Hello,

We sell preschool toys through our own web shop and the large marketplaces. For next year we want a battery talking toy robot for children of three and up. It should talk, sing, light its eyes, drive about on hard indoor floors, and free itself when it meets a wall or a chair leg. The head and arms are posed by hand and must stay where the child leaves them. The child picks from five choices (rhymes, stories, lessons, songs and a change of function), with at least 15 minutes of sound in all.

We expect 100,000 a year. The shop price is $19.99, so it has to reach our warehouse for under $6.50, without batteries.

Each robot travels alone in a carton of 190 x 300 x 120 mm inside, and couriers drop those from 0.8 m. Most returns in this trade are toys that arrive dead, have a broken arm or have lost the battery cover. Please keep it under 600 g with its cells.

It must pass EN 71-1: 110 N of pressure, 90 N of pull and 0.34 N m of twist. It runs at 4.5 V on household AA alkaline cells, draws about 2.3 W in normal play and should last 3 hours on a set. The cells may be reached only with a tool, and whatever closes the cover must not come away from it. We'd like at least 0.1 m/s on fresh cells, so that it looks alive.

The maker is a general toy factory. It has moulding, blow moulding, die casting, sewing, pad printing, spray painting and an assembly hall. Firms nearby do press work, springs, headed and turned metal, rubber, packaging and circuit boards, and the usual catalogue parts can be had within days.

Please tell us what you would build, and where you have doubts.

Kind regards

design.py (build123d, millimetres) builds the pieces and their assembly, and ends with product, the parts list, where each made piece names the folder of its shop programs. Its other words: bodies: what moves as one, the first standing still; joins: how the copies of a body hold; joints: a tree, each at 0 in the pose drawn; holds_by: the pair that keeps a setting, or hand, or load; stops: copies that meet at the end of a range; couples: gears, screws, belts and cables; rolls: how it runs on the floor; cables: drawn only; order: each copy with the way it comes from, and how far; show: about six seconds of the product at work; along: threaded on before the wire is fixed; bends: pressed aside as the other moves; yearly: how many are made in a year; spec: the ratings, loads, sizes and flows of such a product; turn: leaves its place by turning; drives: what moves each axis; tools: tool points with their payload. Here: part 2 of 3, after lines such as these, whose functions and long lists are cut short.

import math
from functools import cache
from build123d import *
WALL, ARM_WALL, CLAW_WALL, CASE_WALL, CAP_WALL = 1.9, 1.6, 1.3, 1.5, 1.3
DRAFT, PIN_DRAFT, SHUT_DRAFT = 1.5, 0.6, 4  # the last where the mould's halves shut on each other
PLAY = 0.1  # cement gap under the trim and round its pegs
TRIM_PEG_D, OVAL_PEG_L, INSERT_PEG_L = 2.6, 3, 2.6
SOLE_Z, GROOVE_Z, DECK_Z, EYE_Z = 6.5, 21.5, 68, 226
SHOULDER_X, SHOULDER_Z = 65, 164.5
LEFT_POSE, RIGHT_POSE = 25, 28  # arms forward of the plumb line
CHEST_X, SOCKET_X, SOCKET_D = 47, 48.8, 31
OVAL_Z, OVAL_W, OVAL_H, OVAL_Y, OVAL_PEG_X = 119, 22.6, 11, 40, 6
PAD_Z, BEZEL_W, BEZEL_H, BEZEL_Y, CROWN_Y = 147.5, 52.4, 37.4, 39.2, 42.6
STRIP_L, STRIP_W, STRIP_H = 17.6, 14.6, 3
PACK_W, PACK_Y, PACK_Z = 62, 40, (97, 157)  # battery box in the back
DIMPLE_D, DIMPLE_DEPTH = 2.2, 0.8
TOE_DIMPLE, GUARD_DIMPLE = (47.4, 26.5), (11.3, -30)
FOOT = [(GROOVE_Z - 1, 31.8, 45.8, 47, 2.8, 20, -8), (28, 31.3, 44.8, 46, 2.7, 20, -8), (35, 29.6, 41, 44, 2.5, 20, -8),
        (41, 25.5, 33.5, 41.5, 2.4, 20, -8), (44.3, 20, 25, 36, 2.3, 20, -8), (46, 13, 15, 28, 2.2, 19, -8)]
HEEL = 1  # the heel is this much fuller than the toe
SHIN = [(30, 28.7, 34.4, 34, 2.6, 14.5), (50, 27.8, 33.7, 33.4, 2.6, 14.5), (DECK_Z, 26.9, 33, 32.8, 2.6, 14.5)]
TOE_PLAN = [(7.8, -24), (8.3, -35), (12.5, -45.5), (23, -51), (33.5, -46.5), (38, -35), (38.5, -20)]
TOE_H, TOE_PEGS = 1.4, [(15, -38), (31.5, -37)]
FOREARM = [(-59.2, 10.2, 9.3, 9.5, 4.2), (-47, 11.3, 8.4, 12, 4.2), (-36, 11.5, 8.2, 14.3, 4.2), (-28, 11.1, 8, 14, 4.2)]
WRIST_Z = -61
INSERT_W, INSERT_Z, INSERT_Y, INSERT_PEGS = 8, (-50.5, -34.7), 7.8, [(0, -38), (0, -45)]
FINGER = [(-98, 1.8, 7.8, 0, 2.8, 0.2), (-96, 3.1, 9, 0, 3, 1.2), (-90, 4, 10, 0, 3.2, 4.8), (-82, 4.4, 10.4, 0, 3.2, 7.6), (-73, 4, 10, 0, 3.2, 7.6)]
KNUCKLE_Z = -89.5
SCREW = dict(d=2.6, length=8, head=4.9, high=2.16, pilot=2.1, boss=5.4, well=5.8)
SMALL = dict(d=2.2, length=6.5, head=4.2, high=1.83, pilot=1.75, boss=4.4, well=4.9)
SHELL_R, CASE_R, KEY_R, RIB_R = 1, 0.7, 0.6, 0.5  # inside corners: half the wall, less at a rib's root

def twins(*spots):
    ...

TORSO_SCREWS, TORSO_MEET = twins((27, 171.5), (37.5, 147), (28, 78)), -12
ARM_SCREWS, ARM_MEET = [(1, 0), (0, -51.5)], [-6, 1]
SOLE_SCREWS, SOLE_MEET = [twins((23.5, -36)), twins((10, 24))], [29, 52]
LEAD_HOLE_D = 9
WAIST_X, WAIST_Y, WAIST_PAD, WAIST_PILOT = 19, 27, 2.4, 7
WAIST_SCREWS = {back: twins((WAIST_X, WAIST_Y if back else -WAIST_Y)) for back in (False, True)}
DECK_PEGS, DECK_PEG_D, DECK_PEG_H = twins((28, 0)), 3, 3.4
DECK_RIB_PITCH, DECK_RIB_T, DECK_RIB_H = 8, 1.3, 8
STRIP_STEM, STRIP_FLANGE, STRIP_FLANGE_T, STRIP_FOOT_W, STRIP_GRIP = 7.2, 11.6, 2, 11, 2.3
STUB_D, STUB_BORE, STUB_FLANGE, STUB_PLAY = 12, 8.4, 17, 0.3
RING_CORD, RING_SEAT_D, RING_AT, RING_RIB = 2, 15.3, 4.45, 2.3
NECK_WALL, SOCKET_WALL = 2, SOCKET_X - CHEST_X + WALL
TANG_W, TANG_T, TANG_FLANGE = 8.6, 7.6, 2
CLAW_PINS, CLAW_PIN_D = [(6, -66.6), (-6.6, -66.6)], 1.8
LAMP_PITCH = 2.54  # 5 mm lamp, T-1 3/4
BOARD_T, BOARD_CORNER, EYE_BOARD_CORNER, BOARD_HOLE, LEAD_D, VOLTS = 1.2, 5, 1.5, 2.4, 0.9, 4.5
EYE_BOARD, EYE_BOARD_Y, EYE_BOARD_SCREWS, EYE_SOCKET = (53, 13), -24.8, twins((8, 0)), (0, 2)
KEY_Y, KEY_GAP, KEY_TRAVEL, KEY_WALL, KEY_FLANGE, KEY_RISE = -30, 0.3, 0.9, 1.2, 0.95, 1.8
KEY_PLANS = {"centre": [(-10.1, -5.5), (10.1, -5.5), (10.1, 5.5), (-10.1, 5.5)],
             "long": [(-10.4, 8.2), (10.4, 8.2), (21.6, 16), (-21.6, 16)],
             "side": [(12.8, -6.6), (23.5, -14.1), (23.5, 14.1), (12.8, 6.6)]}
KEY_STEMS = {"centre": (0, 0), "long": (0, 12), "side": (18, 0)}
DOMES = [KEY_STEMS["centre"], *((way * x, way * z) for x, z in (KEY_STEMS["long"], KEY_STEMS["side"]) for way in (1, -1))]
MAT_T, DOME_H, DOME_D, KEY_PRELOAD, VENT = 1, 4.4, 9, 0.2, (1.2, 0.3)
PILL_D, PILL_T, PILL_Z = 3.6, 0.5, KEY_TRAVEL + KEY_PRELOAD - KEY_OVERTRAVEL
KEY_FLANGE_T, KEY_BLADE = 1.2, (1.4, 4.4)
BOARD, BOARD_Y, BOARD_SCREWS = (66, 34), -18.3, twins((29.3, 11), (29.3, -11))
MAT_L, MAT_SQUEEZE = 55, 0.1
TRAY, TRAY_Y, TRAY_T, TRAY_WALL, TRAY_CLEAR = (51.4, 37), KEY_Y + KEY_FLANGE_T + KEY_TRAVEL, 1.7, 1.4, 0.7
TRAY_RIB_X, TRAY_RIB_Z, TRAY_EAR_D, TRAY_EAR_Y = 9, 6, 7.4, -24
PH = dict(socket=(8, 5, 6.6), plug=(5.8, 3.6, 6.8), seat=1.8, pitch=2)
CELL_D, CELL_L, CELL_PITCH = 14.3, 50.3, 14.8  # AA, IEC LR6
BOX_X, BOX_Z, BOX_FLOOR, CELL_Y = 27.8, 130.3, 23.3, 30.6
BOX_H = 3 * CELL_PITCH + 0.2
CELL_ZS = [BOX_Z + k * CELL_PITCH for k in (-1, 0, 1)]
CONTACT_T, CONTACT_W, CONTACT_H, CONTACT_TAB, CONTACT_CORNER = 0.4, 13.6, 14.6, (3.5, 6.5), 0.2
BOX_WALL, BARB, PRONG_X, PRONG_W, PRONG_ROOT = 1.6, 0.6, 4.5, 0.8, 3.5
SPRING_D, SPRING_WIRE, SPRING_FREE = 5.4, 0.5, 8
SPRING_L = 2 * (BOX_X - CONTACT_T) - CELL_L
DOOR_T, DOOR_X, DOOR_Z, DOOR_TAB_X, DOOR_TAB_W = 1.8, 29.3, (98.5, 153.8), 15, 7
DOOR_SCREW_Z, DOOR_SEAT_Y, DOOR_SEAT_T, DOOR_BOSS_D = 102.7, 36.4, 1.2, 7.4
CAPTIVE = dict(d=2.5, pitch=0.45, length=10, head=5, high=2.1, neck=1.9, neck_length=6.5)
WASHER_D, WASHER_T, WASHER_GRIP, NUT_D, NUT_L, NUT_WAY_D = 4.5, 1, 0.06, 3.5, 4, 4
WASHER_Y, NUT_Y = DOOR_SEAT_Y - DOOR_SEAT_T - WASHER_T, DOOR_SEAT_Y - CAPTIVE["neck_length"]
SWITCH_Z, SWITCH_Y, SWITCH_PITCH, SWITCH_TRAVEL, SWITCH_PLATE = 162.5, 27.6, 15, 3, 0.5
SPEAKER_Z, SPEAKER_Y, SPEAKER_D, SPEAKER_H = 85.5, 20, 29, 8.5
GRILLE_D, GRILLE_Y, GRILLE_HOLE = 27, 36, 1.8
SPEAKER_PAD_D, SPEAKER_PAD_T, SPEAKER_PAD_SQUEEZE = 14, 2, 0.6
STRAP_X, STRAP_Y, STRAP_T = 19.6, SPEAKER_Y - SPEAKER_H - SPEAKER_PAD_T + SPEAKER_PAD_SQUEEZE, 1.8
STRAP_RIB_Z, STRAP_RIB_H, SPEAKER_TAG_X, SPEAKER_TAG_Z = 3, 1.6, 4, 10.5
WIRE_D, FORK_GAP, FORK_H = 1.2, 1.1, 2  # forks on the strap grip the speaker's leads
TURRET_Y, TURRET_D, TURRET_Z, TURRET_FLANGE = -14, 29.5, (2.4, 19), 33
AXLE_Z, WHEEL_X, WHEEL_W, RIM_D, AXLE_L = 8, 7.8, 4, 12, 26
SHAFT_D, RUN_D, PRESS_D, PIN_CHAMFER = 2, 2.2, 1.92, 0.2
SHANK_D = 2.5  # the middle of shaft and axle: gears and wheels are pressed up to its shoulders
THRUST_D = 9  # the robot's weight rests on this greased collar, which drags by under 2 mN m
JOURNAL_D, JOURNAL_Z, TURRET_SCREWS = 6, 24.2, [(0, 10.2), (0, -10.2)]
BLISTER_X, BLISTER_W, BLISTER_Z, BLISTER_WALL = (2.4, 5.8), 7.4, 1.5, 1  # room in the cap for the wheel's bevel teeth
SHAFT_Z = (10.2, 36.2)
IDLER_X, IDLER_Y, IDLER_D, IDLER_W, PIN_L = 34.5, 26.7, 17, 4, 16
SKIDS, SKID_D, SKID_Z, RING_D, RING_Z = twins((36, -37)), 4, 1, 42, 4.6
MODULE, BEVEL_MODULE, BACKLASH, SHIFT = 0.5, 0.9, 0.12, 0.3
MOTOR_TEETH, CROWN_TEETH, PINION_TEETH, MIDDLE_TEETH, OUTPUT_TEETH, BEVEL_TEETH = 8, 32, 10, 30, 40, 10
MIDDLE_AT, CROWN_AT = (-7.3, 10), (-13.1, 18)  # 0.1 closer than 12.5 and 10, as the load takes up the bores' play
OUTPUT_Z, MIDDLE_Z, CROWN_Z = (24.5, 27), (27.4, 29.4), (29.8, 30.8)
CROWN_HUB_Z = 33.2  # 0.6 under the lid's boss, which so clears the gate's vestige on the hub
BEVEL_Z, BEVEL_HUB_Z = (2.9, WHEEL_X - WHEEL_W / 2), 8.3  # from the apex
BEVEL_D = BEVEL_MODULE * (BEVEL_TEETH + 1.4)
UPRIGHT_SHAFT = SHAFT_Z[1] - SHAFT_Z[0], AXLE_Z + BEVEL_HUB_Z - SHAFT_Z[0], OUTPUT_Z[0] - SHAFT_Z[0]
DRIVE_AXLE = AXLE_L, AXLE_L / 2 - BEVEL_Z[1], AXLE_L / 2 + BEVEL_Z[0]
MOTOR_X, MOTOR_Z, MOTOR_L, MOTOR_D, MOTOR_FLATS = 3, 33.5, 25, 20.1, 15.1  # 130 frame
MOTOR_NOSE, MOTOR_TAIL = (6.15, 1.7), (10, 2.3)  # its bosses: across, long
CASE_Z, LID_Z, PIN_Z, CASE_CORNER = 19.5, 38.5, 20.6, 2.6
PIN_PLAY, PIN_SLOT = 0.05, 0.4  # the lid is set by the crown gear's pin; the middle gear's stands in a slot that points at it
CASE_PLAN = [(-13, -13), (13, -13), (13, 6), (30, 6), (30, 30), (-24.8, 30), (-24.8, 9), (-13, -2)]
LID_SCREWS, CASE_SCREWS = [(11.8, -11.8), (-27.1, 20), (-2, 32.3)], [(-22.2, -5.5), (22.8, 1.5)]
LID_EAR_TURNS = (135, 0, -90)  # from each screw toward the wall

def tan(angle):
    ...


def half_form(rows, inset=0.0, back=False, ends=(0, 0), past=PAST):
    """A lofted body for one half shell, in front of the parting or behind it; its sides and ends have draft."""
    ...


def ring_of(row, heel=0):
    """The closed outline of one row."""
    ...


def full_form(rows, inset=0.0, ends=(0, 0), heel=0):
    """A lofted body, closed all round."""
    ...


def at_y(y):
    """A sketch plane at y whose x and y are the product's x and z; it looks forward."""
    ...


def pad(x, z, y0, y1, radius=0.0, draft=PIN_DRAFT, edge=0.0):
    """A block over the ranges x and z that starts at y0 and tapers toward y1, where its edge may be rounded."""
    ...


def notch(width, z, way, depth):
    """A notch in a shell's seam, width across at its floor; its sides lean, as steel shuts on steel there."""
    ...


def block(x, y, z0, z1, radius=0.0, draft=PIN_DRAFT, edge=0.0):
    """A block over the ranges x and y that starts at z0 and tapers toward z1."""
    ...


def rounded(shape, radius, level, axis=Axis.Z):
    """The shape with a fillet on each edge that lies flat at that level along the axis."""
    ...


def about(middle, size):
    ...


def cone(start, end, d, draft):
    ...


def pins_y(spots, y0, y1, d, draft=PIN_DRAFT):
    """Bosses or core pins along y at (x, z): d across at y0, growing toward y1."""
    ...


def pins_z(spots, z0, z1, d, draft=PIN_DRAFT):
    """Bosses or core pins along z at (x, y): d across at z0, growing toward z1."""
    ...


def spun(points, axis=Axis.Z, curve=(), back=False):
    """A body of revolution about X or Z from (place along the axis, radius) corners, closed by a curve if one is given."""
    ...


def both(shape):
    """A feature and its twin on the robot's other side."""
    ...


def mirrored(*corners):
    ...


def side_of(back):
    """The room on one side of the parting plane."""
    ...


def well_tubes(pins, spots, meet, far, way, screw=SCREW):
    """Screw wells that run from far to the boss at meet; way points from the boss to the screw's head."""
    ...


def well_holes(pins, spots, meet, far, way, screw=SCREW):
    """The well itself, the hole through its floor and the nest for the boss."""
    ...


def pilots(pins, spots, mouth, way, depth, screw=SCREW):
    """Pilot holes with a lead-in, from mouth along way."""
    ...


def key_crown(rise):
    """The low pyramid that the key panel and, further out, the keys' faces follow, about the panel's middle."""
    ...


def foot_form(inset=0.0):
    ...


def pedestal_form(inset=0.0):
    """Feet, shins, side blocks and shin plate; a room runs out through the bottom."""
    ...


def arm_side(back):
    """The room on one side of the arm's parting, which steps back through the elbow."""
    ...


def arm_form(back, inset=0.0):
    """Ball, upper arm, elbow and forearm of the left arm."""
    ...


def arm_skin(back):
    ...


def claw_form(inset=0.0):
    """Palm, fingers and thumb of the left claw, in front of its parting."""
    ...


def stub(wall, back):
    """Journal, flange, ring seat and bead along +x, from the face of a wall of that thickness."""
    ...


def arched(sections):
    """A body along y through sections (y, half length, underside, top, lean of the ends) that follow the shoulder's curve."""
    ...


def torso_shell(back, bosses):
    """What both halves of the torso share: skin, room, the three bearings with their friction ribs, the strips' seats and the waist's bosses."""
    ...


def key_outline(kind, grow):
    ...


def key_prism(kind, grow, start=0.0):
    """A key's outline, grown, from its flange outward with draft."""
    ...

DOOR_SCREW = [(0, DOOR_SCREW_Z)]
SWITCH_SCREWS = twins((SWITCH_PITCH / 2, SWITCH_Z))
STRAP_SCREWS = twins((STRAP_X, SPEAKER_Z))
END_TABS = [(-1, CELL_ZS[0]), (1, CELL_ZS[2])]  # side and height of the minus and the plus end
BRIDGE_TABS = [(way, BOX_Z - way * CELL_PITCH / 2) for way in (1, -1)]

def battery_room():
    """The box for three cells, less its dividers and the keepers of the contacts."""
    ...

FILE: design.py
def make_rear_torso():
    ledge, top = PACK_Y - DOOR_T, BOX_Z + BOX_H / 2
    bosses = well_tubes(pins_y, TORSO_SCREWS, TORSO_MEET, 45, 1)
    bosses.append(pad(about(0, 2 * (BOX_X + BOX_WALL)), (BOX_Z - BOX_H / 2 - BOX_WALL, top + 2.6), BOX_FLOOR - BOX_WALL, 45, draft=-PIN_DRAFT))
    bosses.append(pad(about(0, PACK_W - 2), (PACK_Z[0] + 1, BOX_Z), ledge - 1.6, 45, draft=0))
    bosses += pins_y(DOOR_SCREW, WASHER_Y - 1.4, 45, DOOR_BOSS_D + 3) + pins_y(DOOR_SCREW, NUT_Y - NUT_L - 2.2, 45, 2 * NUT_D + 0.7)
    bosses += pins_y(SWITCH_SCREWS, SWITCH_Y, 45, SMALL["boss"]) + pins_y(STRAP_SCREWS, STRAP_Y, 45, SMALL["boss"])
    with BuildPart() as seat:
        add(pins_y([(0, SPEAKER_Z)], SPEAKER_Y - 2.5, 45, SPEAKER_D + 3))
        add(pins_y([(0, SPEAKER_Z)], SPEAKER_Y, 0, SPEAKER_D + 0.3, 2) + pins_y([(0, SPEAKER_Z)], 46, 0, SPEAKER_D - 1.8), mode=Mode.SUBTRACT)
    with BuildPart() as part:
        add(torso_shell(True, [*bosses, seat.part]))
        add(well_tubes(pins_y, TORSO_SCREWS, TORSO_MEET, 0, 1))
        add(well_holes(pins_y, TORSO_SCREWS, TORSO_MEET, 45, 1), mode=Mode.SUBTRACT)
        add([battery_room(), pad((-DOOR_X, DOOR_X), DOOR_Z, ledge, PACK_Y + 1, 1.5, -2)], mode=Mode.SUBTRACT)
        catch = about(DOOR_TAB_X, DOOR_TAB_W + 0.6)
        add(both(pad(catch, (DOOR_Z[1] + 0.1, DOOR_Z[1] + 1.8), ledge, BOX_FLOOR - 3, draft=-0.5)), mode=Mode.SUBTRACT)
        add(both(pad(catch, (top - 1, DOOR_Z[1] + 1), ledge - 2, ledge, draft=0)), mode=Mode.SUBTRACT)
        for y, d, draft in ((WASHER_Y, DOOR_BOSS_D + 0.6, 2), (NUT_Y, NUT_WAY_D, 1), (NUT_Y - NUT_L, NUT_D, 0), (NUT_Y - NUT_L - 1, CAPTIVE["d"] + 0.3, 0)):
            add(pins_y(DOOR_SCREW, y, 45, d, draft), mode=Mode.SUBTRACT)
        add([pad(about(way * (BOX_X - 0.5), 1), about(z, 2 * PRONG_X + 0.4), BOX_FLOOR - 3, BOX_FLOOR + 0.1, draft=0) for way, z in END_TABS + BRIDGE_TABS], mode=Mode.SUBTRACT)
        add(pad(about(0, SWITCH_TRAVEL + 4), about(SWITCH_Z, 3.8), 29, 38, 0.5, 0), mode=Mode.SUBTRACT)
        add(pilots(pins_y, SWITCH_SCREWS, SWITCH_Y, 1, 5.1, SMALL) + pilots(pins_y, STRAP_SCREWS, STRAP_Y, 1, 14, SMALL), mode=Mode.SUBTRACT)
        with BuildSketch(at_y(GRILLE_Y + 1)), Locations((0, SPEAKER_Z)):
            Circle(GRILLE_HOLE / 2)
            for radius, count in ((4.3, 6), (8.6, 12)):
                with PolarLocations(radius, count):
                    Circle(GRILLE_HOLE / 2)
        extrude(amount=WALL + 2, mode=Mode.SUBTRACT)
    return part.part


def make_battery_door():
    under = -DOOR_T
    with BuildPart() as part:
        add(pad((0.2 - DOOR_X, DOOR_X - 0.2), (DOOR_Z[0] + 0.2 - BOX_Z, DOOR_Z[1] - 0.2 - BOX_Z), under, 0, 1.4, 2, 0.4))
        edge = DOOR_Z[1] - BOX_Z
        add(both(pad(about(DOOR_TAB_X, DOOR_TAB_W), (edge - 4, edge + 1.4), under - 0.2, under - 1.6, draft=2)))
        add(both(pad(about(DOOR_TAB_X, DOOR_TAB_W), (edge - 4, edge - 0.2), under - 0.2, under, draft=0)))
        screw, seat, end = [(0, DOOR_SCREW_Z - BOX_Z)], DOOR_SEAT_Y - PACK_Y, WASHER_Y - PACK_Y
        add(pins_y(screw, end, under + 0.5, DOOR_BOSS_D, 1.5))
        add(pins_y(screw, end, end + WASHER_T, WASHER_D - WASHER_GRIP, 0), mode=Mode.SUBTRACT)
        add(pins_y(screw, seat, 1, CAPTIVE["head"] + 0.4, 1) + pins_y(screw, seat - 2, 0, CAPTIVE["d"] + 0.2, 0), mode=Mode.SUBTRACT)
        add([pad((-16, 16), about(z - BOX_Z, 1.2), under + 0.5, under - 0.3, draft=2) for z in CELL_ZS])
    return part.part


def key(kind):
    """A hollow cap with a flange between the chest wall and the key tray, and a blade that bears on its dome."""
    crown = Pos(0, -KEY_Y, 0)
    x, z = KEY_STEMS[kind]
    tip = BOARD_Y - DOME_H + KEY_PRELOAD - KEY_Y
    with BuildPart() as hollow:
        with BuildSketch(at_y(KEY_FLANGE_T + 2)):
            Polygon(*KEY_PLANS[kind], align=None)
            offset(amount=-KEY_WALL, kind=Kind.INTERSECTION)
        extrude(amount=18, taper=PIN_DRAFT)
        add(key_crown(KEY_RISE - 2).moved(crown), mode=Mode.INTERSECT)
        add(pad(about(x, KEY_BLADE[0]), about(z, 30), 4, -20, draft=-PIN_DRAFT), mode=Mode.SUBTRACT)
        pockets = [pocket.fillet(KEY_R, pocket.edges()) for pocket in hollow.solids()]
    with BuildPart() as part:
        add(key_prism(kind, 0) & key_crown(KEY_RISE).moved(crown))
        with BuildSketch(at_y(KEY_FLANGE_T)):
            add(key_outline(kind, KEY_FLANGE))
        extrude(amount=KEY_FLANGE_T)
        add(pockets, mode=Mode.SUBTRACT)
        add(pad(about(x, KEY_BLADE[0]), about(z, KEY_BLADE[1]), 0.5, tip))
    return part.part


def make_centre_key():
    return key("centre")


def make_long_key():
    return key("long")


def make_side_key():
    return key("side")


def make_key_tray():
    """The keys' hard stop. Its ears take a push straight to the four screws; its end walls clamp the mat."""
    (w, h), ear, board = TRAY, TRAY_EAR_Y - TRAY_Y, BOARD_Y - TRAY_Y
    rim, clamp, inside, half = board - MAT_T - TRAY_CLEAR, board - MAT_T + MAT_SQUEEZE, w / 2 - TRAY_WALL - 0.1, TRAY_WALL / 2 - 0.1
    columns, rows = ([(-end, -rib - half), (half - rib, rib - half), (rib + half, end)]
                     for rib, end in ((TRAY_RIB_X, inside + 0.1), (TRAY_RIB_Z, h / 2 - TRAY_WALL)))
    cells = [pad(x, z, board, TRAY_T, CASE_R + 0.2, edge=CASE_R) for x in columns for z in rows]
    with BuildPart() as part:
        add(pad(about(0, w), about(0, h), clamp, 0, 2))
        add([pad((math.copysign(inside + 0.2, x), x), about(z, TRAY_EAR_D - 2.4), clamp, ear) for x, z in BOARD_SCREWS])
        add(pins_y(BOARD_SCREWS, board, ear, TRAY_EAR_D, -PIN_DRAFT))
        add([*cells, pad(about(0, 2 * inside - 2), about(0, h + 2), rim, board + 1, draft=-PIN_DRAFT)], mode=Mode.SUBTRACT)
        add(pins_y(BOARD_SCREWS, board + 1, ear - 1, SMALL["boss"] + 0.25), mode=Mode.SUBTRACT)
        add([pad(about(x, KEY_BLADE[0] + 1.2), about(z, KEY_BLADE[1] + 1.2), -1, TRAY_T + 1, 0.4, 1) for x, z in DOMES], mode=Mode.SUBTRACT)
    return part.part


def make_key_mat():
    r, top = DOME_D / 2, PILL_D / 2 + 0.5
    with BuildPart() as part:
        with BuildSketch():
            RectangleRounded(MAT_L, BOARD[1] + 1, 1.5)
            with Locations(BOARD_SCREWS):
                Circle(TRAY_EAR_D / 2 + 0.1, mode=Mode.SUBTRACT)
        extrude(amount=MAT_T)
        with Locations(DOMES):
            add(spun([(0.5, 0), (0.5, r), (MAT_T + 0.2, r), (DOME_H - 1.1, top + 0.1), (DOME_H, top), (DOME_H, 0)]))
            add(spun([(-1, 0), (-1, r - 0.6), (MAT_T - 0.1, r - 0.6), (DOME_H - 1.5, PILL_D / 2 + 0.15), (PILL_Z + PILL_T, PILL_D / 2), (PILL_Z + PILL_T, 0)]), mode=Mode.SUBTRACT)
        with BuildSketch():  # grooves let the air out of the domes
            Rectangle(BOARD[0], VENT[0])
            Rectangle(VENT[0], BOARD[1] + 2)
        extrude(amount=VENT[1], mode=Mode.SUBTRACT)
    return part.part


def make_main_board():
    with BuildPart() as part:
        with BuildSketch():
            RectangleRounded(*BOARD, BOARD_CORNER)
            with Locations(BOARD_SCREWS):
                Circle(BOARD_HOLE / 2, mode=Mode.SUBTRACT)
        extrude(amount=BOARD_T)
    return part.part


def make_belly_oval():
    with BuildPart() as part:
        with BuildSketch(at_y(0)):
            Ellipse(OVAL_W / 2, OVAL_H / 2)
        extrude(amount=2)
        fillet(part.edges().group_by(Axis.Y)[0], 1.1)
        add(pins_y(twins((OVAL_PEG_X, 0)), -0.5, OVAL_PEG_L, TRIM_PEG_D, 0))
    return part.part


def make_shoulder_strip():
    half, edge, grip, foot = STRIP_L / 2, STRIP_W / 2, -STRIP_GRIP - PLAY / 2, STRIP_FOOT_W / 2
    with BuildPart() as part:
        add(arched([(y, half - y * tan(PIN_DRAFT) - bevel, y * tan(PIN_DRAFT), STRIP_H - y * tan(3) - bevel, 0.7) for y, bevel in ((0, 0), (edge - 0.7, 0), (edge, 0.6))]))
        add([pad(about(0, STRIP_STEM), (grip - 1, 1), 0, foot), pad(about(0, STRIP_FLANGE), (grip - STRIP_FLANGE_T, grip), 0, foot)])
        add(pad(about(0, STRIP_STEM - 2 * ARM_WALL), (grip + 0.15, -0.2), -1, foot + 1, draft=-PIN_DRAFT), mode=Mode.SUBTRACT)
        mirror(about=Plane.XZ)
    return part.part


def contact_flat(width):
    """Outline, and place and size of the hole, of a contact; two sprung prongs beside its tab catch under the box's floor."""
    edge, half = -CONTACT_H / 2, CONTACT_TAB[0] / 2
    catch, end = edge - BOX_WALL - 0.2, edge - CONTACT_TAB[1]
    strip, inner, outer, tip = PRONG_X - 2 * PRONG_W, PRONG_X - PRONG_W, PRONG_X + PRONG_W, catch - 2.4
    prong = [(inner, PRONG_ROOT), (inner, tip), (PRONG_X - 0.1, tip), (PRONG_X + BARB, catch - 0.5), (PRONG_X + BARB, catch), (PRONG_X, catch), (PRONG_X, PRONG_ROOT)]
    corners = mirrored((half, end), (half, edge), (strip, edge), (strip, PRONG_ROOT), *prong, (outer, PRONG_ROOT), (outer, edge), (width / 2, edge), (width / 2, -edge))
    return corners, (0, end + half), 1.2


BRIDGE_CONTACT, END_CONTACT = contact_flat(CONTACT_W + CELL_PITCH), contact_flat(CONTACT_W)


def contact(corners, hole, d):
    with BuildPart() as part:
        with BuildSketch() as flat:
            Polygon(*corners, align=None)
            fillet(flat.vertices(), CONTACT_CORNER)
            with Locations(hole):
                Circle(d / 2, mode=Mode.SUBTRACT)
        extrude(amount=CONTACT_T)
    return part.part


def make_bridge_contact():
    return contact(*BRIDGE_CONTACT)


def make_end_contact():
    return contact(*END_CONTACT)


def make_cell_spring():
    with BuildPart() as part:
        with BuildSketch():
            Circle(SPRING_D / 2)
            Circle(SPRING_D / 2 - SPRING_WIRE, mode=Mode.SUBTRACT)
        extrude(amount=SPRING_L)
    return part.part


def make_speaker_pad():
    with BuildPart() as part:
        Cylinder(SPEAKER_PAD_D / 2, SPEAKER_PAD_T, align=(Align.CENTER, Align.CENTER, Align.MIN))
    return part.part


def make_speaker_strap():
    with BuildPart() as part:
        add(block(about(0, 2 * STRAP_X + 7), about(0, 8.4), 0, STRAP_T, 2, 2))
        top = STRAP_T + STRAP_RIB_H
        for y in (-STRAP_RIB_Z, STRAP_RIB_Z):
            add(block((-15, 15), about(y, 1.3), 1, top))
            add([prong for way in (1, -1) for prong in both(block(about(SPEAKER_TAG_X + way * (FORK_GAP + 1.5) / 2, 1.5), about(y, 1.2), top - 0.5, top + FORK_H, edge=0.3))])
        add(pins_z(twins((STRAP_X, 0)), -1, 3, SMALL["d"] + 0.3, 0), mode=Mode.SUBTRACT)
    return part.part


# ================================================================ arms
ARM_STUB_PLACE = Pos(SOCKET_X - SHOULDER_X, 0, 0) * Rot(0, 180, 0)


def insert_outline(grow):
    low, high = INSERT_Z
    with BuildSketch() as sketch:
        with Locations((0, (low + high) / 2)):
            Rectangle(INSERT_W + 2 * grow, high - low + 2 * grow)
        fillet(sketch.vertices().group_by(Axis.Y)[0], INSERT_W / 2 - 0.3 + grow)
        fillet(sketch.vertices().group_by(Axis.Y)[-1], 0.8 + grow)
    return sketch.sketch


def wrist_notch(way, grow=0.0):
    """The keyed notch in one half's seam for the claw's tang."""
    return notch(TANG_W + 0.2 + 2 * grow, (WRIST_Z - 1, WRIST_Z + 3), way, TANG_T / 2 + 0.15 + grow)


def arm_shell(back, bosses):
    """What both halves of the left arm share: skin, room, shoulder stub and the keyed notch for the claw."""
    way = 1 if back else -1
    with BuildPart() as room:
        add(arm_form(back, ARM_WALL))
        add(bosses, mode=Mode.SUBTRACT)
    with BuildPart() as part:
        add(arm_skin(back))
        add(stub(SOCKET_WALL, back).moved(ARM_STUB_PLACE))
        add(arm_side(back), mode=Mode.INTERSECT)
        add(room.part, mode=Mode.SUBTRACT)
        add(cone((-35, 0, 0), (-10, 0, 0), STUB_BORE, 0), mode=Mode.SUBTRACT)
        add(wrist_notch(way), mode=Mode.SUBTRACT)
    return part.part


@cache
def make_left_arm_front():
    with BuildPart() as part:
        add(arm_shell(False, [boss for spot, meet in zip(ARM_SCREWS, ARM_MEET) for boss in pins_y([spot], meet, -25, SMALL["boss"])]))
        with BuildSketch(at_y(-INSERT_Y)):
            add(insert_outline(PLAY))
        extrude(amount=1.5, mode=Mode.SUBTRACT)
        add(pins_y(INSERT_PEGS, -10, -5, TRIM_PEG_D + PLAY, 0), mode=Mode.SUBTRACT)
        y, z = GUARD_DIMPLE
        add(pins_y([(0, z)], DIMPLE_DEPTH - y, -y - 2, DIMPLE_D, 15), mode=Mode.SUBTRACT)
        for spot, meet, depth in zip(ARM_SCREWS, ARM_MEET, (11, 7.6)):
            add(pilots(pins_y, [spot], meet, -1, depth, SMALL), mode=Mode.SUBTRACT)
    return part.part


@cache
def make_left_arm_rear():
    tubes = [well_tubes(pins_y, [spot], meet, 25, 1, SMALL)[0] for spot, meet in zip(ARM_SCREWS, ARM_MEET)]
    with BuildPart() as part:  # screw wells
        add(arm_shell(True, tubes))
        add([tube & arm_side(False) for tube in tubes])
        for spot, meet in zip(ARM_SCREWS, ARM_MEET):
            add(well_holes(pins_y, [spot], meet, 25, 1, SMALL), mode=Mode.SUBTRACT)
    return part.part


def make_right_arm_front():
    return mirror(make_left_arm_front(), Plane.YZ)


def make_right_arm_rear():
    return mirror(make_left_arm_rear(), Plane.YZ)


def make_forearm_insert():
    with BuildPart() as part:
        with BuildSketch(at_y(0)):
            add(insert_outline(0))
        extrude(amount=1.6)
        fillet(part.edges().group_by(Axis.Y)[0], 0.6)
        add(pins_y(INSERT_PEGS, -0.5, INSERT_PEG_L, TRIM_PEG_D, 0))
    return part.part


@cache
def claw_half():
    """Half a hollow claw with its wrist tang and two bosses, in front of the parting."""
    with BuildPart() as room:
        add(claw_form(CLAW_WALL))
        add(pins_y(CLAW_PINS, 3, -15, CLAW_PIN_D + 2), mode=Mode.SUBTRACT)
    with BuildPart() as groove:
        add(pad((-2, 16), about(KNUCKLE_Z, 1), 1, -12, draft=-1))
        add(half_form(FINGER, 0.35, past=2), mode=Mode.SUBTRACT)
    inside = FOREARM[0][0] + ARM_WALL * 0.1 + 0.25
    with BuildPart() as part:
        add(claw_form())
        add(pad(about(0, TANG_W), (WRIST_Z - 1, inside + 1), 1, -TANG_T / 2, draft=1))
        add(pad(about(0, TANG_W + 2 * TANG_FLANGE), (inside, inside + 1.7), 1, -TANG_T / 2 - 1.5, draft=1))
        add(side_of(False), mode=Mode.INTERSECT)
        add([room.part, groove.part], mode=Mode.SUBTRACT)
    return part.part


def make_claw_pin_half():
    with BuildPart() as part:
        add(claw_half())
        add(pins_y(CLAW_PINS, -1, 2.5, CLAW_PIN_D, 0))
    return part.part


def make_claw_socket_half():
    with BuildPart() as part:
        add(claw_half().mirror(Plane.XZ))
        add(pins_y(CLAW_PINS, -1, 5, CLAW_PIN_D + PLAY, 0), mode=Mode.SUBTRACT)
    return part.part


# ================================================================ pedestal and sole
PIN_TOP = IDLER_D / 2 + SHAFT_D / 2


def make_pedestal():
    places = [about(IDLER_X + way * 5, 1.5) for way in (-1, 1)]
    ribs = [rib for x in places for rib in both(block(x, (IDLER_Y - 3, 45), GROOVE_Z + 0.5, 70, draft=-0.5))]
    waist = WAIST_SCREWS[False] + WAIST_SCREWS[True]
    # ribs under the deck, and a thicker pad between them at each waist screw
    deck_ribs = [rib for way in (-1, 1) for rib in both(block(about(WAIST_X + way * DECK_RIB_PITCH / 2, DECK_RIB_T), (-40, 40), DECK_Z, DECK_Z - DECK_RIB_H))]
    ribs += [block(about(x, DECK_RIB_PITCH), about(y, 12), DECK_Z, DECK_Z - WAIST_PAD) for x, y in waist]
    with BuildPart() as room:
        add(pedestal_form(WALL))
        add(deck_ribs + [boss for spots, meet in zip(SOLE_SCREWS, SOLE_MEET) for boss in pins_z(spots, meet, 70, SCREW["boss"])], mode=Mode.SUBTRACT)
        ceiling = room.faces().filter_by(Plane.XY).group_by(Axis.Z)[-1]
        fillet([edge for edge in ceiling.edges() if edge.is_closed or edge.bounding_box().size.X < 0.01], RIB_R)
        add(ribs, mode=Mode.SUBTRACT)
    with BuildPart() as part:
        add(pedestal_form())
        split(bisect_by=Plane.XY.offset(GROOVE_Z))
        add(room.part, mode=Mode.SUBTRACT)
        add([blade for x in places for blade in both(block(x, about(IDLER_Y, 6), GROOVE_Z + 0.5, PIN_TOP + 0.05))])  # hold the idler pins down
        r, top = DECK_PEG_D / 2, DECK_Z + DECK_PEG_H
        add([spun([(DECK_Z - 1, 0), (DECK_Z - 1, r), (top - 0.7, r), (top, r - 0.5), (top, 0)]).moved(Pos(*spot)) for spot in DECK_PEGS])
        add(pins_z([(0, 0)], DECK_Z - 4, DECK_Z + 1, LEAD_HOLE_D, 0) + pins_z(waist, DECK_Z - 4, DECK_Z + 1, SCREW["d"] + 0.3, 0), mode=Mode.SUBTRACT)
        add(pins_z(twins(*TOE_PEGS), 33, 50, TRIM_PEG_D + PLAY, 0), mode=Mode.SUBTRACT)
        for spots, meet, depth in zip(SOLE_SCREWS, SOLE_MEET, (11.5, 13.5)):
            add(pilots(pins_z, spots, meet, 1, depth), mode=Mode.SUBTRACT)
        y, z = TOE_DIMPLE
        add(pins_y([(0, z)], DIMPLE_DEPTH - y, -y - 4, DIMPLE_D, 8), mode=Mode.SUBTRACT)
    return part.part


@cache
def make_left_toe_insert():
    with BuildPart() as part:
        with BuildSketch(Plane.XY.offset(25)):
            with BuildLine():
                Spline(TOE_PLAN)
                Line(TOE_PLAN[-1], TOE_PLAN[0])
            make_face()
        extrude(amount=30)
        add(foot_form(-TOE_H - PLAY), mode=Mode.INTERSECT)
        add([foot_form(-PLAY), full_form(SHIN, -0.25)], mode=Mode.SUBTRACT)
        add([peg & foot_form(-TOE_H / 2) for peg in pins_z(TOE_PEGS, 37, 50, TRIM_PEG_D, 0)])
    return part.part


def make_right_toe_insert():
    return mirror(make_left_toe_insert(), Plane.YZ)


def sole_form(inset, z0, z1, edge=0.0):
    """Both soles between two heights, narrowing downward to an edge that may be rounded."""
    _, half, front, rear, *rest = FOOT[0]
    leans = [(z, inset + (GROOVE_Z - z) * tan(1)) for z in (z0, z1)]
    with BuildPart() as part:
        add(Solid.make_loft([ring_of((z, half - lean, front - lean, rear - lean, *rest), HEEL) for z, lean in leans], True))
        if edge:
            fillet(part.faces().sort_by(Axis.Z)[0].edges(), edge)
        split(bisect_by=Plane.YZ)
        mirror(about=Plane.YZ)
    return part.part


TURRET_AT = [(0, TURRET_Y)]
CASE_POSTS = [(x, TURRET_Y + y) for x, y in CASE_SCREWS]
EAR_T, CASE_EAR_T = 1.6, 2


def make_sole():
    floor, seat = SOLE_Z + WALL, MOTOR_Z - CASE_EAR_T
    with BuildPart() as part:
        add([sole_form(0, SOLE_Z, GROOVE_Z - 0.9), sole_form(0.7, SOLE_Z + 1, GROOVE_Z)])
        add(pins_z(TURRET_AT, RING_Z, floor - 1, RING_D - 1, 15))
        add([spun([(SKID_Z, 0), (floor, 0), (floor, SKID_D / 2 + 0.1), (SKID_Z + 1.2, SKID_D / 2)], Axis.Z, [(SKID_Z + 0.25, SKID_D / 3.2)]).moved(Pos(*spot)) for spot in SKIDS])
        add([sole_form(WALL, floor, GROOVE_Z + 1, SHELL_R), *pins_z(TURRET_AT, RING_Z + WALL, floor + 1, RING_D - 4.4, 15)], mode=Mode.SUBTRACT)
        # collar for the turret, posts for the gearbox, forks for the idlers and screw wells
        add(pins_z(TURRET_AT, AXLE_Z - 0.5, RING_Z + 1, TURRET_FLANGE + 0.6, 2))
        add(pins_z(CASE_POSTS, seat, floor - 1, SCREW["boss"]))
        add([cheek for way in (-1, 1) for cheek in both(block(about(IDLER_X + way * 6.1, 6.8), about(IDLER_Y, 5.2), floor - 1, PIN_TOP - 0.1))])
        for spots, meet in zip(SOLE_SCREWS, SOLE_MEET):
            add(well_tubes(pins_z, spots, meet, floor - 1, -1))
            add(well_holes(pins_z, spots, meet, 0, -1), mode=Mode.SUBTRACT)
        roots = [edge for edge in part.edges().filter_by(GeomType.CIRCLE) if abs(edge.center().Z - floor) < 0.01 and edge.radius < SCREW["well"]]
        fillet(roots, RIB_R)
        add(pins_z(TURRET_AT, 0, 12, TURRET_D + 0.8, 0), mode=Mode.SUBTRACT)
        add(pilots(pins_z, CASE_POSTS, seat, -1, 8.5) + pins_z(CASE_POSTS, seat - 10, 0, 2.8), mode=Mode.SUBTRACT)
        add(both(block(about(IDLER_X, IDLER_W + 1.4), about(IDLER_Y, IDLER_D + 0.8), 4, floor + SHELL_R + 0.2, 1, 0)), mode=Mode.SUBTRACT)
        for x in (IDLER_X, -IDLER_X):
            with BuildSketch(Plane.YZ.offset(x)), Locations((IDLER_Y, IDLER_D / 2 + 2)):
                SlotOverall(4 + SHAFT_D, SHAFT_D + 0.1, rotation=90)
            extrude(amount=PIN_L / 2 + 0.4, both=True, mode=Mode.SUBTRACT)
    return part.part


def wheel_body(d, bore, hub):
    """A rim, a web in the middle and a hub, about z."""
    w, r = WHEEL_W / 2, d / 2
    return spun([(-hub / 2, bore / 2), (-hub / 2, 2.2), (-0.6, 2.3), (-0.6, r - 1.4), (-w, r - 1.3), (-w, r),
                 (w, r), (w, r - 1.3), (0.6, r - 1.4), (0.6, 2.3), (hub / 2, 2.2), (hub / 2, bore / 2)])


def make_idler():
    with BuildPart() as part:
        add(wheel_body(IDLER_D, RUN_D, IDLER_W + 0.9))
        chamfer([edge for edge in part.edges().filter_by(GeomType.CIRCLE) if edge.radius > IDLER_D / 2 - 0.1], 0.5)
    return part.part


# ================================================================ drive, but for turret and wheels
def tooth_ring(count, flank, turn=0.0):
    """A gear's outline from one flank, given as (radius, half angle of the tooth) from root to tip."""
    with BuildSketch() as sketch:
        with BuildLine():
            teeth = [[[(r * math.cos(a), r * math.sin(a)) for r, half in flank for a in [math.radians(turn) + 2 * math.pi * k / count + way * half]]
                      for way in (-1, 1)] for k in range(count)]
            for (rise, fall), (following, _) in zip(teeth, teeth[1:] + teeth[:1]):
                for side in (rise, fall):
                    Line(side[0], side[1])
                    ThreePointArc(side[1:])
                Line(rise[-1], fall[-1])
                Line(fall[0], following[0])
        make_face()
    return sketch.sketch


def spur(count, shift, turn=0.0):
    """An involute spur outline, 20 degrees, with a tooth at the angle turn."""
    pitch, angle = MODULE * count / 2, math.radians(20)
    base, root, tip = pitch * math.cos(angle), pitch - MODULE * (1.25 - shift), pitch + MODULE * (1 + shift - max(shift, 0) / 2)
    middle = (MODULE * (math.pi / 2 + 2 * shift * math.tan(angle)) - BACKLASH / 2) / (2 * pitch) + math.tan(angle) - angle

    def half(r):
        pressure = math.acos(min(base / r, 1))
        return middle - math.tan(pressure) + pressure

    start = max(base, root + 0.1)
    return tooth_ring(count, [(r, half(r)) for r in (root, start, (start + tip) / 2, tip)], turn)


def bearing_of(a, b):
    return math.degrees(math.atan2(b[1] - a[1], b[0] - a[0]))


TO_MIDDLE, TO_CROWN = bearing_of((0, 0), MIDDLE_AT), bearing_of(MIDDLE_AT, CROWN_AT)


def bore_of(d, z0, z1):
    """A bore with a lead-in at each end."""
    r = d / 2
    return spun([(z0, 0), (z0, r + 0.2), (z0 + 0.2, r), (z1 - 0.2, r), (z1, r + 0.2), (z1, 0)])

def make_output_gear():
    face = OUTPUT_Z[1] - OUTPUT_Z[0]
    with BuildPart() as part:
        with BuildSketch():
            add(spur(OUTPUT_TEETH, -SHIFT, TO_MIDDLE + 180 / OUTPUT_TEETH))
        extrude(amount=face)
        add(spun([(1.3, 2.6), (1.3, 7.6), (face + 1, 7.8), (face + 1, 2.4)]), mode=Mode.SUBTRACT)
        add(pins_z([(0, 0)], 6, 1, 4.8, 1))
        add(bore_of(PRESS_D, 0, 6), mode=Mode.SUBTRACT)
    return part.part


def make_middle_gear():
    low, high = OUTPUT_Z[0] - 0.2 - MIDDLE_Z[0], MIDDLE_Z[1] - MIDDLE_Z[0]
    with BuildPart() as part:
        with BuildSketch():
            add(spur(MIDDLE_TEETH, -SHIFT, TO_CROWN + 180 / MIDDLE_TEETH))
        extrude(amount=high)
        with BuildSketch():
            add(spur(PINION_TEETH, SHIFT, TO_MIDDLE + 180))
        extrude(amount=low)
        add(pins_z([(0, 0)], low, high, RUN_D, 0), mode=Mode.SUBTRACT)
    return part.part


def make_crown_gear():
    low, disc, hub = MIDDLE_Z[0] - 0.2 - CROWN_Z[0], CROWN_Z[1] - CROWN_Z[0], CROWN_HUB_Z - CROWN_Z[0]
    outer = MODULE * CROWN_TEETH / 2 + 0.6
    with BuildPart() as tooth:
        for r, root, tip in ((outer - 1.1, 0.72, 0.26), (outer - 0.05, 1.12, 0.21)):
            with BuildSketch(Plane.YZ.offset(r)):
                Polygon((-root / 2, disc - 0.1), (root / 2, disc - 0.1), (tip / 2, disc + 1.1), (-tip / 2, disc + 1.1), align=None)
        loft(ruled=True)
    with BuildPart() as part:
        Cylinder(outer, disc, align=(Align.CENTER, Align.CENTER, Align.MIN))
        with PolarLocations(0, CROWN_TEETH, 180 / CROWN_TEETH):
            add(tooth.part)
        with BuildSketch():
            add(spur(PINION_TEETH, SHIFT, TO_CROWN + 180))
        extrude(amount=low)
        add(pins_z([(0, 0)], hub, 0.5, 4.4, 1))
        add(pins_z([(0, 0)], low, hub, RUN_D, 0), mode=Mode.SUBTRACT)
    return part.part


def bevel_teeth():
    """The spherical involute teeth of a mitre gear; their apex is the origin."""
    pitch, distance = math.pi / 4, BEVEL_MODULE * BEVEL_TEETH / math.sqrt(2)
    base = math.asin(math.sin(pitch) * math.cos(math.radians(20)))

    def rolled(cone_angle):
        return math.acos(min(math.cos(cone_angle) / math.cos(base), 1)) / math.sin(base) - math.acos(min(math.tan(base) / math.tan(cone_angle), 1))

    root, tip = pitch - math.atan(1.25 * BEVEL_MODULE / distance), pitch + math.atan(BEVEL_MODULE / distance)
    middle = (math.pi / 2 - BACKLASH / BEVEL_MODULE / 2) / BEVEL_TEETH + rolled(pitch)
    with BuildPart() as part:
        for z in (BEVEL_Z[0], BEVEL_Z[1]):
            with BuildSketch(Plane.XY.offset(z)):
                add(tooth_ring(BEVEL_TEETH, [(z * math.tan(a), middle - rolled(a)) for a in (root, base, (base + tip) / 2, tip)]))
        loft(ruled=True)
        Cylinder(BEVEL_D / 2, 20, mode=Mode.INTERSECT)
    return part.part


def make_bevel_gear():
    back, r = BEVEL_Z[1], BEVEL_D / 2
    with BuildPart() as part:
        add(bevel_teeth())
        add(spun([(back, 0), (back, r + 0.1), (back + 0.9, r + 0.1), (back + 0.9, 2.5), (BEVEL_HUB_Z, 2.4), (BEVEL_HUB_Z, 0)]))
        add(bore_of(PRESS_D, BEVEL_Z[0], BEVEL_HUB_Z), mode=Mode.SUBTRACT)
    return part.part


def steel_pin(length):
    with BuildPart() as part:
        Cylinder(SHAFT_D / 2, length, align=(Align.CENTER, Align.CENTER, Align.MIN))
        chamfer(part.edges().filter_by(GeomType.CIRCLE), PIN_CHAMFER)
    return part.part


def shaft_profile(length, low, high):
    """Chamfered ends and a thicker shank; its shoulders fit the lead-in of a pressed bore."""
    r, shank, c, mouth = SHAFT_D / 2, SHANK_D / 2, PIN_CHAMFER, PRESS_D / 2 + 0.2
    return [(0, 0), (0, r - c), (c, r), (low + r - mouth, r), (low + shank - mouth, shank),
            (high - shank + mouth, shank), (high - r + mouth, r), (length - c, r), (length, r - c), (length, 0)]


def make_upright_shaft():
    return spun(shaft_profile(*UPRIGHT_SHAFT))


def make_drive_axle():
    return spun(shaft_profile(*DRIVE_AXLE))


def drive_wheel(top):
    """A cup with a hub, and a flange for the tyre on its open side; its bore runs up to top."""
    w, r = WHEEL_W / 2, RIM_D / 2
    with BuildPart() as part:
        add(spun([(-w, 0), (-w, 2.2), (w - 1.3, 2.3), (w - 1.3, r - 1.4), (-w, r - 1.3), (-w, r + 0.9), (0.9 - w, r + 0.9), (0.9 - w, r), (w - 0.3, r), (w, r - 0.3), (w, 0)]))
        if top > w:
            add(bevel_teeth().moved(Pos(0, 0, WHEEL_X) * Rot(180, 0, 180 / BEVEL_TEETH)))
        add(bore_of(PRESS_D, -w, top), mode=Mode.SUBTRACT)
    return part.part


def make_fast_wheel():
    return drive_wheel(WHEEL_W / 2)


def make_bevel_wheel():
    return drive_wheel(WHEEL_X - BEVEL_Z[0])


def make_tyre():
    with BuildPart() as part:
        with BuildSketch(Plane.XY.offset(0.9 - WHEEL_W / 2)):
            Circle(AXLE_Z)
            Circle(RIM_D / 2 - 0.3, mode=Mode.SUBTRACT)  # stretched by 5% on its rim
        extrude(amount=WHEEL_W - 1)
        fillet([edge for edge in part.edges().filter_by(GeomType.CIRCLE) if edge.radius > RIM_D / 2], 0.6)
    return part.part


BEARING_X = WHEEL_X + WHEEL_W / 2 + 0.3


def axle_bore():
    return cone((-AXLE_L / 2 - 0.2, 0, AXLE_Z), (AXLE_L / 2 + 0.2, 0, AXLE_Z), RUN_D, 0)


def make_turret():
    r, top, wall = TURRET_D / 2, TURRET_Z[1], CASE_WALL - 0.1
    thrust, journal, bore = AXLE_Z + BEVEL_HUB_Z + 0.1, JOURNAL_D / 2, (SHANK_D + RUN_D - SHAFT_D) / 2
    with BuildPart() as room:
        add(spun([(AXLE_Z, 0), (AXLE_Z, r - wall), (top - wall, r - wall - 0.15), (top - wall, 2.8), (thrust, 2.7), (thrust, 0)]))
        add(both(block((BEARING_X, r), about(0, 4), AXLE_Z, top - 1, draft=-PIN_DRAFT)), mode=Mode.SUBTRACT)
        with BuildSketch(Plane.XY.offset(AXLE_Z)):  # screw bosses, joined to the wall
            with Locations([(x, y + math.copysign(3, y)) for x, y in TURRET_SCREWS]):
                SlotCenterToCenter(6, SMALL["boss"], rotation=90)
        extrude(amount=top - AXLE_Z, taper=-PIN_DRAFT, mode=Mode.SUBTRACT)
        fillet([edge for edge in room.edges() if abs((edge @ 0).Z - (edge @ 1).Z) > 5 and math.hypot((edge @ 0).X, (edge @ 0).Y) > r - 2
                or abs(edge.center().Z - (top - wall)) < 0.01], CASE_R)
    with BuildPart() as part:
        add(spun([(AXLE_Z, bore + 0.3), (AXLE_Z, TURRET_FLANGE / 2), (AXLE_Z + 1.3, TURRET_FLANGE / 2 - 0.05), (AXLE_Z + 1.3, r), (top - 0.6, r - 0.15),
                  (top, r - 0.8), (top, THRUST_D / 2 + 0.3), (CASE_Z, THRUST_D / 2), (CASE_Z, journal),
                  (JOURNAL_Z - 0.4, journal - 0.05), (JOURNAL_Z, journal - 0.4),
                  (JOURNAL_Z, bore), (thrust + 0.3, bore), (thrust, bore + 0.3)]))
        fillet([edge for edge in part.edges().filter_by(GeomType.CIRCLE) if abs(edge.radius - r) < 0.01], CASE_R)
        add(room.part, mode=Mode.SUBTRACT)
        add([axle_bore(), *pilots(pins_z, TURRET_SCREWS, AXLE_Z, 1, 9, SMALL)], mode=Mode.SUBTRACT)
    return part.part


def make_turret_cap():
    r, low, wall = TURRET_D / 2, TURRET_Z[0], CAP_WALL
    with BuildPart() as part:
        add(spun([(low, 0), (low, r - 0.7), (low + 0.6, r - 0.1), (AXLE_Z, r), (AXLE_Z, r - wall - 0.1), (low + wall, r - wall - 0.2), (low + wall, 0)]))
        add(both(block((BEARING_X, r - 0.8), about(0, 4), AXLE_Z, low + 1, draft=-PIN_DRAFT)))
        add(block((BLISTER_X[0] - BLISTER_WALL, BLISTER_X[1]), about(0, BLISTER_W + 2 * BLISTER_WALL), low + 0.5, BLISTER_Z, 0.8, 2))
        add(block((BLISTER_X[0], WHEEL_X), about(0, BLISTER_W), low + wall + 0.1, BLISTER_Z + BLISTER_WALL, draft=2), mode=Mode.SUBTRACT)
        add(pins_z(TURRET_SCREWS, AXLE_Z, low + 1, SMALL["well"] + 2.2))
        add(both(block(about(WHEEL_X, WHEEL_W + 0.45), about(0, 15), 0, low + wall + 0.1, draft=0)), mode=Mode.SUBTRACT)
        add([axle_bore(), *pins_z(TURRET_SCREWS, AXLE_Z - wall, 0, SMALL["well"] - 0.2, 1), *pins_z(TURRET_SCREWS, 5, 9, SMALL["d"] + 0.2, 0)], mode=Mode.SUBTRACT)
    return part.part


def case_form(inset, z):
    """The gearbox from its parting at the motor's axis to the height z."""
    with BuildPart() as part:
        with BuildSketch(Plane.XY.offset(MOTOR_Z)) as plan:
            Polygon(*CASE_PLAN, align=None)
            fillet(plan.vertices().group_by(Axis.Y)[0], 10)
            for corners, radius in ((CASE_PLAN[3:7], CASE_CORNER), (CASE_PLAN[2::5], 2.2)):
                fillet([v for v in plan.vertices() if (round(v.X, 1), round(v.Y, 1)) in corners], radius)
            if inset:
                offset(amount=-inset)
        extrude(amount=z - MOTOR_Z, taper=1)
    return part.part


def lid_ears(width, height):
    with BuildPart() as part:
        with BuildSketch(Plane.XY.offset(MOTOR_Z)):
            for spot, turn in zip(LID_SCREWS, LID_EAR_TURNS):
                with Locations(Pos(*spot) * Rot(0, 0, turn)):
                    Circle(width / 2)
                    Rectangle(3.4, width, align=(Align.MIN, Align.CENTER))
        extrude(amount=height, taper=PIN_DRAFT)
    return part.part


def motor_seats():
    y = CROWN_AT[1]
    return [cone((MOTOR_X - 3, y, MOTOR_Z), (MOTOR_X + 1, y, MOTOR_Z), MOTOR_NOSE[0] + 0.1, 0),
            cone((MOTOR_X + MOTOR_L - 1, y, MOTOR_Z), (40, y, MOTOR_Z), MOTOR_TAIL[0] + 0.1, 0)]


def make_gearbox_case():
    floor, y = CASE_Z + CASE_WALL, CROWN_AT[1]
    with BuildPart() as room:
        add(case_form(CASE_WALL, floor))
        add(pins_z([(0, 0)], JOURNAL_Z - 0.2, floor - 0.5, JOURNAL_D + 3.2), mode=Mode.SUBTRACT)
        add(pins_z([MIDDLE_AT], OUTPUT_Z[0] - 0.3, floor - 0.5, 4.2) + pins_z([CROWN_AT], MIDDLE_Z[0] - 0.3, floor - 0.5, 4.2), mode=Mode.SUBTRACT)
        add(block((MOTOR_X - 1.6, MOTOR_X - 0.15), (y - 6, y + 11.5), MOTOR_Z, floor - 0.5, 0.5, -PIN_DRAFT), mode=Mode.SUBTRACT)
        add([block(about(MOTOR_X + x, 1.4), (y - 6, y + 11.5), MOTOR_Z - MOTOR_FLATS / 2, floor - 0.5, 0.5, -PIN_DRAFT) for x in (6, 18)], mode=Mode.SUBTRACT)
    with BuildPart() as part:
        add(case_form(0, CASE_Z))
        add(lid_ears(SMALL["boss"], -8.5))
        for x, y_ear in CASE_SCREWS:
            with BuildSketch(Plane.XY.offset(MOTOR_Z)), Locations((x * 0.75, y_ear)):
                SlotOverall(6.6 + abs(x) * 0.5, 6.6)
            extrude(amount=-CASE_EAR_T)
            for z, reach, thick in ((MOTOR_Z - 1, abs(x) - 3.1, 1.8), (CASE_Z + 2.5, 13.2, 1.4)):  # a gusset under each ear
                with BuildSketch(Plane.XY.offset(z)), Locations((math.copysign((reach + 11.9) / 2, x), y_ear)):
                    Rectangle(reach - 11.9, thick)
            loft(ruled=True)
        add(rounded(room.part, CASE_R, floor), mode=Mode.SUBTRACT)
        add(motor_seats() + pins_z([(0, 0)], CASE_Z - 1, 30, JOURNAL_D + 0.2), mode=Mode.SUBTRACT)
        add(pins_z([MIDDLE_AT, CROWN_AT], PIN_Z, 30, SHAFT_D), mode=Mode.SUBTRACT)
        add(pilots(pins_z, LID_SCREWS, MOTOR_Z, -1, 7, SMALL) + pins_z(CASE_SCREWS, 30, 35, SCREW["d"] + 0.3, 0), mode=Mode.SUBTRACT)
    return part.part


TERMINAL_X, TERMINAL_Y = MOTOR_X + MOTOR_L - 2.5, 4


def hump_form(inset):
    """The lid's bulge over the motor."""
    top = MOTOR_Z + MOTOR_FLATS / 2 + 0.2 + CASE_WALL
    return block((MOTOR_X - 1.9 + inset, CASE_PLAN[3][0] - 0.08 - inset), about(CROWN_AT[1], 23.8 - 2 * inset), MOTOR_Z, top - inset,
                 CASE_CORNER - inset, 1, CASE_R + CASE_WALL - inset)


def make_gearbox_lid():
    ceiling, y = LID_Z - CASE_WALL, CROWN_AT[1]
    with BuildPart() as room:
        add(case_form(CASE_WALL, ceiling))
        add(pins_z([(0, 0), MIDDLE_AT, CROWN_AT], MOTOR_Z + 0.3, ceiling + 0.5, 4.6), mode=Mode.SUBTRACT)
        add(block((MOTOR_X - 1.8, MOTOR_X), (y - 6, y + 11.5), MOTOR_Z, ceiling + 0.5, 0.5, -PIN_DRAFT), mode=Mode.SUBTRACT)
    with BuildPart() as part:
        add([case_form(0, LID_Z), hump_form(0)])
        add(lid_ears(SMALL["boss"] + 1, EAR_T))
        add([rounded(room.part, CASE_R, ceiling), hump_form(CASE_WALL)], mode=Mode.SUBTRACT)
        finger = Vector(MIDDLE_AT) + (Vector(MIDDLE_AT) - Vector(CROWN_AT)).normalized() * 2.4  # keeps the middle gear down
        add(pins_z([(finger.X, finger.Y)], MIDDLE_Z[1] + 0.2, ceiling + 0.5, 2.2))
        add(motor_seats() + pins_z([(0, 0)], 30, SHAFT_Z[1] + 0.7, RUN_D, 0), mode=Mode.SUBTRACT)
        with BuildSketch(Plane.XY.offset(PIN_Z + PIN_L + 0.6)):
            with Locations(CROWN_AT):
                Circle((SHAFT_D + PIN_PLAY) / 2)
            with Locations(MIDDLE_AT):
                SlotOverall(SHAFT_D + PIN_SLOT, SHAFT_D + PIN_PLAY, rotation=TO_CROWN)
        extrude(amount=-4, mode=Mode.SUBTRACT)
        add(pins_z(LID_SCREWS, 30, 40, SMALL["d"] + 0.3, 0), mode=Mode.SUBTRACT)
        add(block(about(TERMINAL_X, 4), about(y, 2 * TERMINAL_Y + 5), 39, 45, 0.8, 0), mode=Mode.SUBTRACT)
    return part.part


# ================================================================ bought parts
def make_screw(size=SCREW):
    r, head, high, length = size["d"] / 2, size["head"] / 2, size["high"], size["length"]
    with BuildPart() as part:
        add(spun([(-length, 0), (-length, r * 0.2), (1.6 * r - length, r), (0, r), (0, head), (high * 0.58, head), (high, head * 0.67), (high, 0)]))
        with BuildSketch(Plane.XY.offset(high)):
            Rectangle(head, 0.5)
            Rectangle(0.5, head)
        extrude(amount=-high / 2, mode=Mode.SUBTRACT)
    return part.part


def make_door_screw():
    r, neck, head, high, length, free = CAPTIVE["d"] / 2, CAPTIVE["neck"] / 2, CAPTIVE["head"] / 2, CAPTIVE["high"], CAPTIVE["length"], CAPTIVE["neck_length"]
    with BuildPart() as part:
        add(spun([(-length, 0), (-length, r - 0.3), (0.3 - length, r), (-free, r), (-free, neck), (0, neck), (0, head), (high * 0.45, head), (high, head * 0.58), (high, 0)]))
        with BuildSketch(Plane.XY.offset(high)):
            Rectangle(head, 0.5)
            Rectangle(0.5, head)
        extrude(amount=-high / 2, mode=Mode.SUBTRACT)
    return part.part


def make_door_washer():
    with BuildPart() as part:
        with BuildSketch():
            Circle(WASHER_D / 2)
            Circle(CAPTIVE["d"] / 2, mode=Mode.SUBTRACT)
        extrude(amount=WASHER_T)
    return part.part


def make_door_insert():
    with BuildPart() as part:
        with BuildSketch():
            Circle(NUT_D / 2)
            Circle(CAPTIVE["d"] / 2, mode=Mode.SUBTRACT)
        extrude(amount=-NUT_L)
    return part.part


def make_dowel():
    return steel_pin(PIN_L)


def make_friction_ring():
    with BuildPart() as part:
        Torus((STUB_D + RING_CORD) / 2, RING_CORD / 2)
    return part.part


def make_cell():
    r = CELL_D / 2
    return spun([(0, 0), (0, r - 0.4), (0.5, r), (CELL_L - 1.7, r), (CELL_L - 1.2, r - 0.4), (CELL_L - 1.2, 2.55), (CELL_L, 2.55), (CELL_L, 0)])


def make_carbon_pill():
    with BuildPart() as part:
        Cylinder(PILL_D / 2, PILL_T, align=(Align.CENTER, Align.CENTER, Align.MIN))
    return part.part


def make_lamp():
    with BuildPart() as part:
        add(spun([(8.6, 0), (0, 0), (0, 2.9), (1, 2.9), (1, 2.5), (6.1, 2.5)], Axis.Z, [(7.87, 1.77)]))
        with BuildSketch(), Locations(twins((LAMP_PITCH / 2, 0))):
            Rectangle(0.5, 0.5)
        extrude(amount=-4)
    return part.part


def make_motor():
    with BuildPart() as part:
        with BuildSketch(Plane.YZ):
            Circle(MOTOR_D / 2)
            Rectangle(MOTOR_D, MOTOR_FLATS, mode=Mode.INTERSECT)
        extrude(amount=MOTOR_L)
        add([cone((-MOTOR_NOSE[1], 0, 0), (0, 0, 0), MOTOR_NOSE[0], 0), cone((MOTOR_L, 0, 0), (MOTOR_L + MOTOR_TAIL[1], 0, 0), MOTOR_TAIL[0], 0)])
        with BuildSketch(Plane.XY.offset(MOTOR_FLATS / 2)), Locations([(TERMINAL_X - MOTOR_X, way * TERMINAL_Y) for way in (1, -1)]):
            Rectangle(2, 0.4)
        extrude(amount=3)
        add(cone((-2, 0, 0), (MOTOR_L, 0, 0), SHAFT_D + 0.06, 0), mode=Mode.SUBTRACT)
    return part.part


def make_motor_shaft():
    with BuildPart() as part:
        add(cone((-9.5, 0, 0), (MOTOR_L - 0.2, 0, 0), SHAFT_D, 0))
        with BuildSketch(Plane.YZ.offset(-9.5)):
            add(spur(MOTOR_TEETH, 0, -90))
        extrude(amount=5)
    return part.part


def make_speaker():
    r = SPEAKER_D / 2
    with BuildPart() as part:
        add(spun([(0, r - 1.3), (0, r), (2.6, r), (2.6, r - 2), (4.4, 8.6), (4.4, 8), (SPEAKER_H, 8), (SPEAKER_H, 0), (1, 0), (2, 4), (0.5, r - 1.6)]))
        with BuildSketch(Plane.XY.offset(2.6)), Locations(twins((SPEAKER_TAG_X, SPEAKER_TAG_Z))):
            Rectangle(3, 2.4)
        extrude(amount=1.8)
    return part.part


def make_switch():
    with BuildPart() as part:
        with BuildSketch():
            RectangleRounded(SWITCH_PITCH + 4.8, 5.8, 1)
            with Locations(twins((SWITCH_PITCH / 2, 0))):
                Circle(1.2, mode=Mode.SUBTRACT)
        extrude(amount=-SWITCH_PLATE)
        Box(10.4, 5.6, 5, align=(Align.CENTER, Align.CENTER, Align.MAX))
        with BuildSketch(Plane.XY.offset(-5)), GridLocations(3, 1, 3, 1):
            Rectangle(0.5, 1.6)
        extrude(amount=-3)
        with Locations((0, 0, -2)):
            Box(5.1 + SWITCH_TRAVEL, 4.1, 2.1, mode=Mode.SUBTRACT)
        Box(3.2 + SWITCH_TRAVEL, 3.1, 4, mode=Mode.SUBTRACT)
    return part.part


def make_switch_knob():
    with BuildPart() as part:
        with Locations((0, 0, -2)):
            Box(5.1, 4, 2)
            Box(3, 3, 10.5, align=(Align.CENTER, Align.CENTER, Align.MIN))
    return part.part


def make_socket(size=PH):
    with BuildPart() as part:
        Box(*size["socket"], align=(Align.CENTER, Align.CENTER, Align.MIN))
        with Locations((0, 0, size["seat"])):
            Box(size["plug"][0] - 0.04, *size["plug"][1:], align=(Align.CENTER, Align.CENTER, Align.MIN), mode=Mode.SUBTRACT)
        with Locations((0, size["socket"][1] / 2, size["seat"])):
            Box(1.6, 2, 6, align=(Align.CENTER, Align.CENTER, Align.MIN), mode=Mode.SUBTRACT)
    return part.part


def make_plug(size=PH):
    with BuildPart() as part:
        Box(*size["plug"], align=(Align.CENTER, Align.CENTER, Align.MIN))
        with Locations((0, size["plug"][1] / 2, 0)):
            Box(1.4, 1.8, size["plug"][2], align=(Align.CENTER, Align.CENTER, Align.MIN))
    return part.part


# ================================================================ assembly
TO_REAR, TO_FRONT, TO_LEFT, TO_RIGHT, DOWN = Rot(-90, 0, 0), Rot(90, 0, 0), Rot(0, 90, 0), Rot(0, -90, 0), Rot(180, 0, 0)
HEAD, DRIVE = Pos(0, 0, EYE_Z), Pos(0, TURRET_Y, 0)
LEFT_ARM = Pos(SHOULDER_X, 0, SHOULDER_Z) * Rot(-LEFT_POSE, 0, 0)
RIGHT_ARM = Pos(-SHOULDER_X, 0, SHOULDER_Z) * Rot(-RIGHT_POSE, 0, 0)
CLAW_PLACES = [LEFT_ARM, RIGHT_ARM * Rot(0, 0, 180)]
AXLE = DRIVE * Pos(0, 0, AXLE_Z)
MOTOR = DRIVE * Pos(MOTOR_X, CROWN_AT[1], MOTOR_Z)
BOARD_PLACE = Pos(0, BOARD_Y, PAD_Z) * Rot(0, 180, 0) * TO_REAR
EYE_BOARD_PLACE = HEAD * Pos(0, EYE_BOARD_Y, 0) * Rot(0, 180, 0) * TO_REAR
SWITCH_PLACE = Pos(0, SWITCH_Y, SWITCH_Z) * TO_REAR
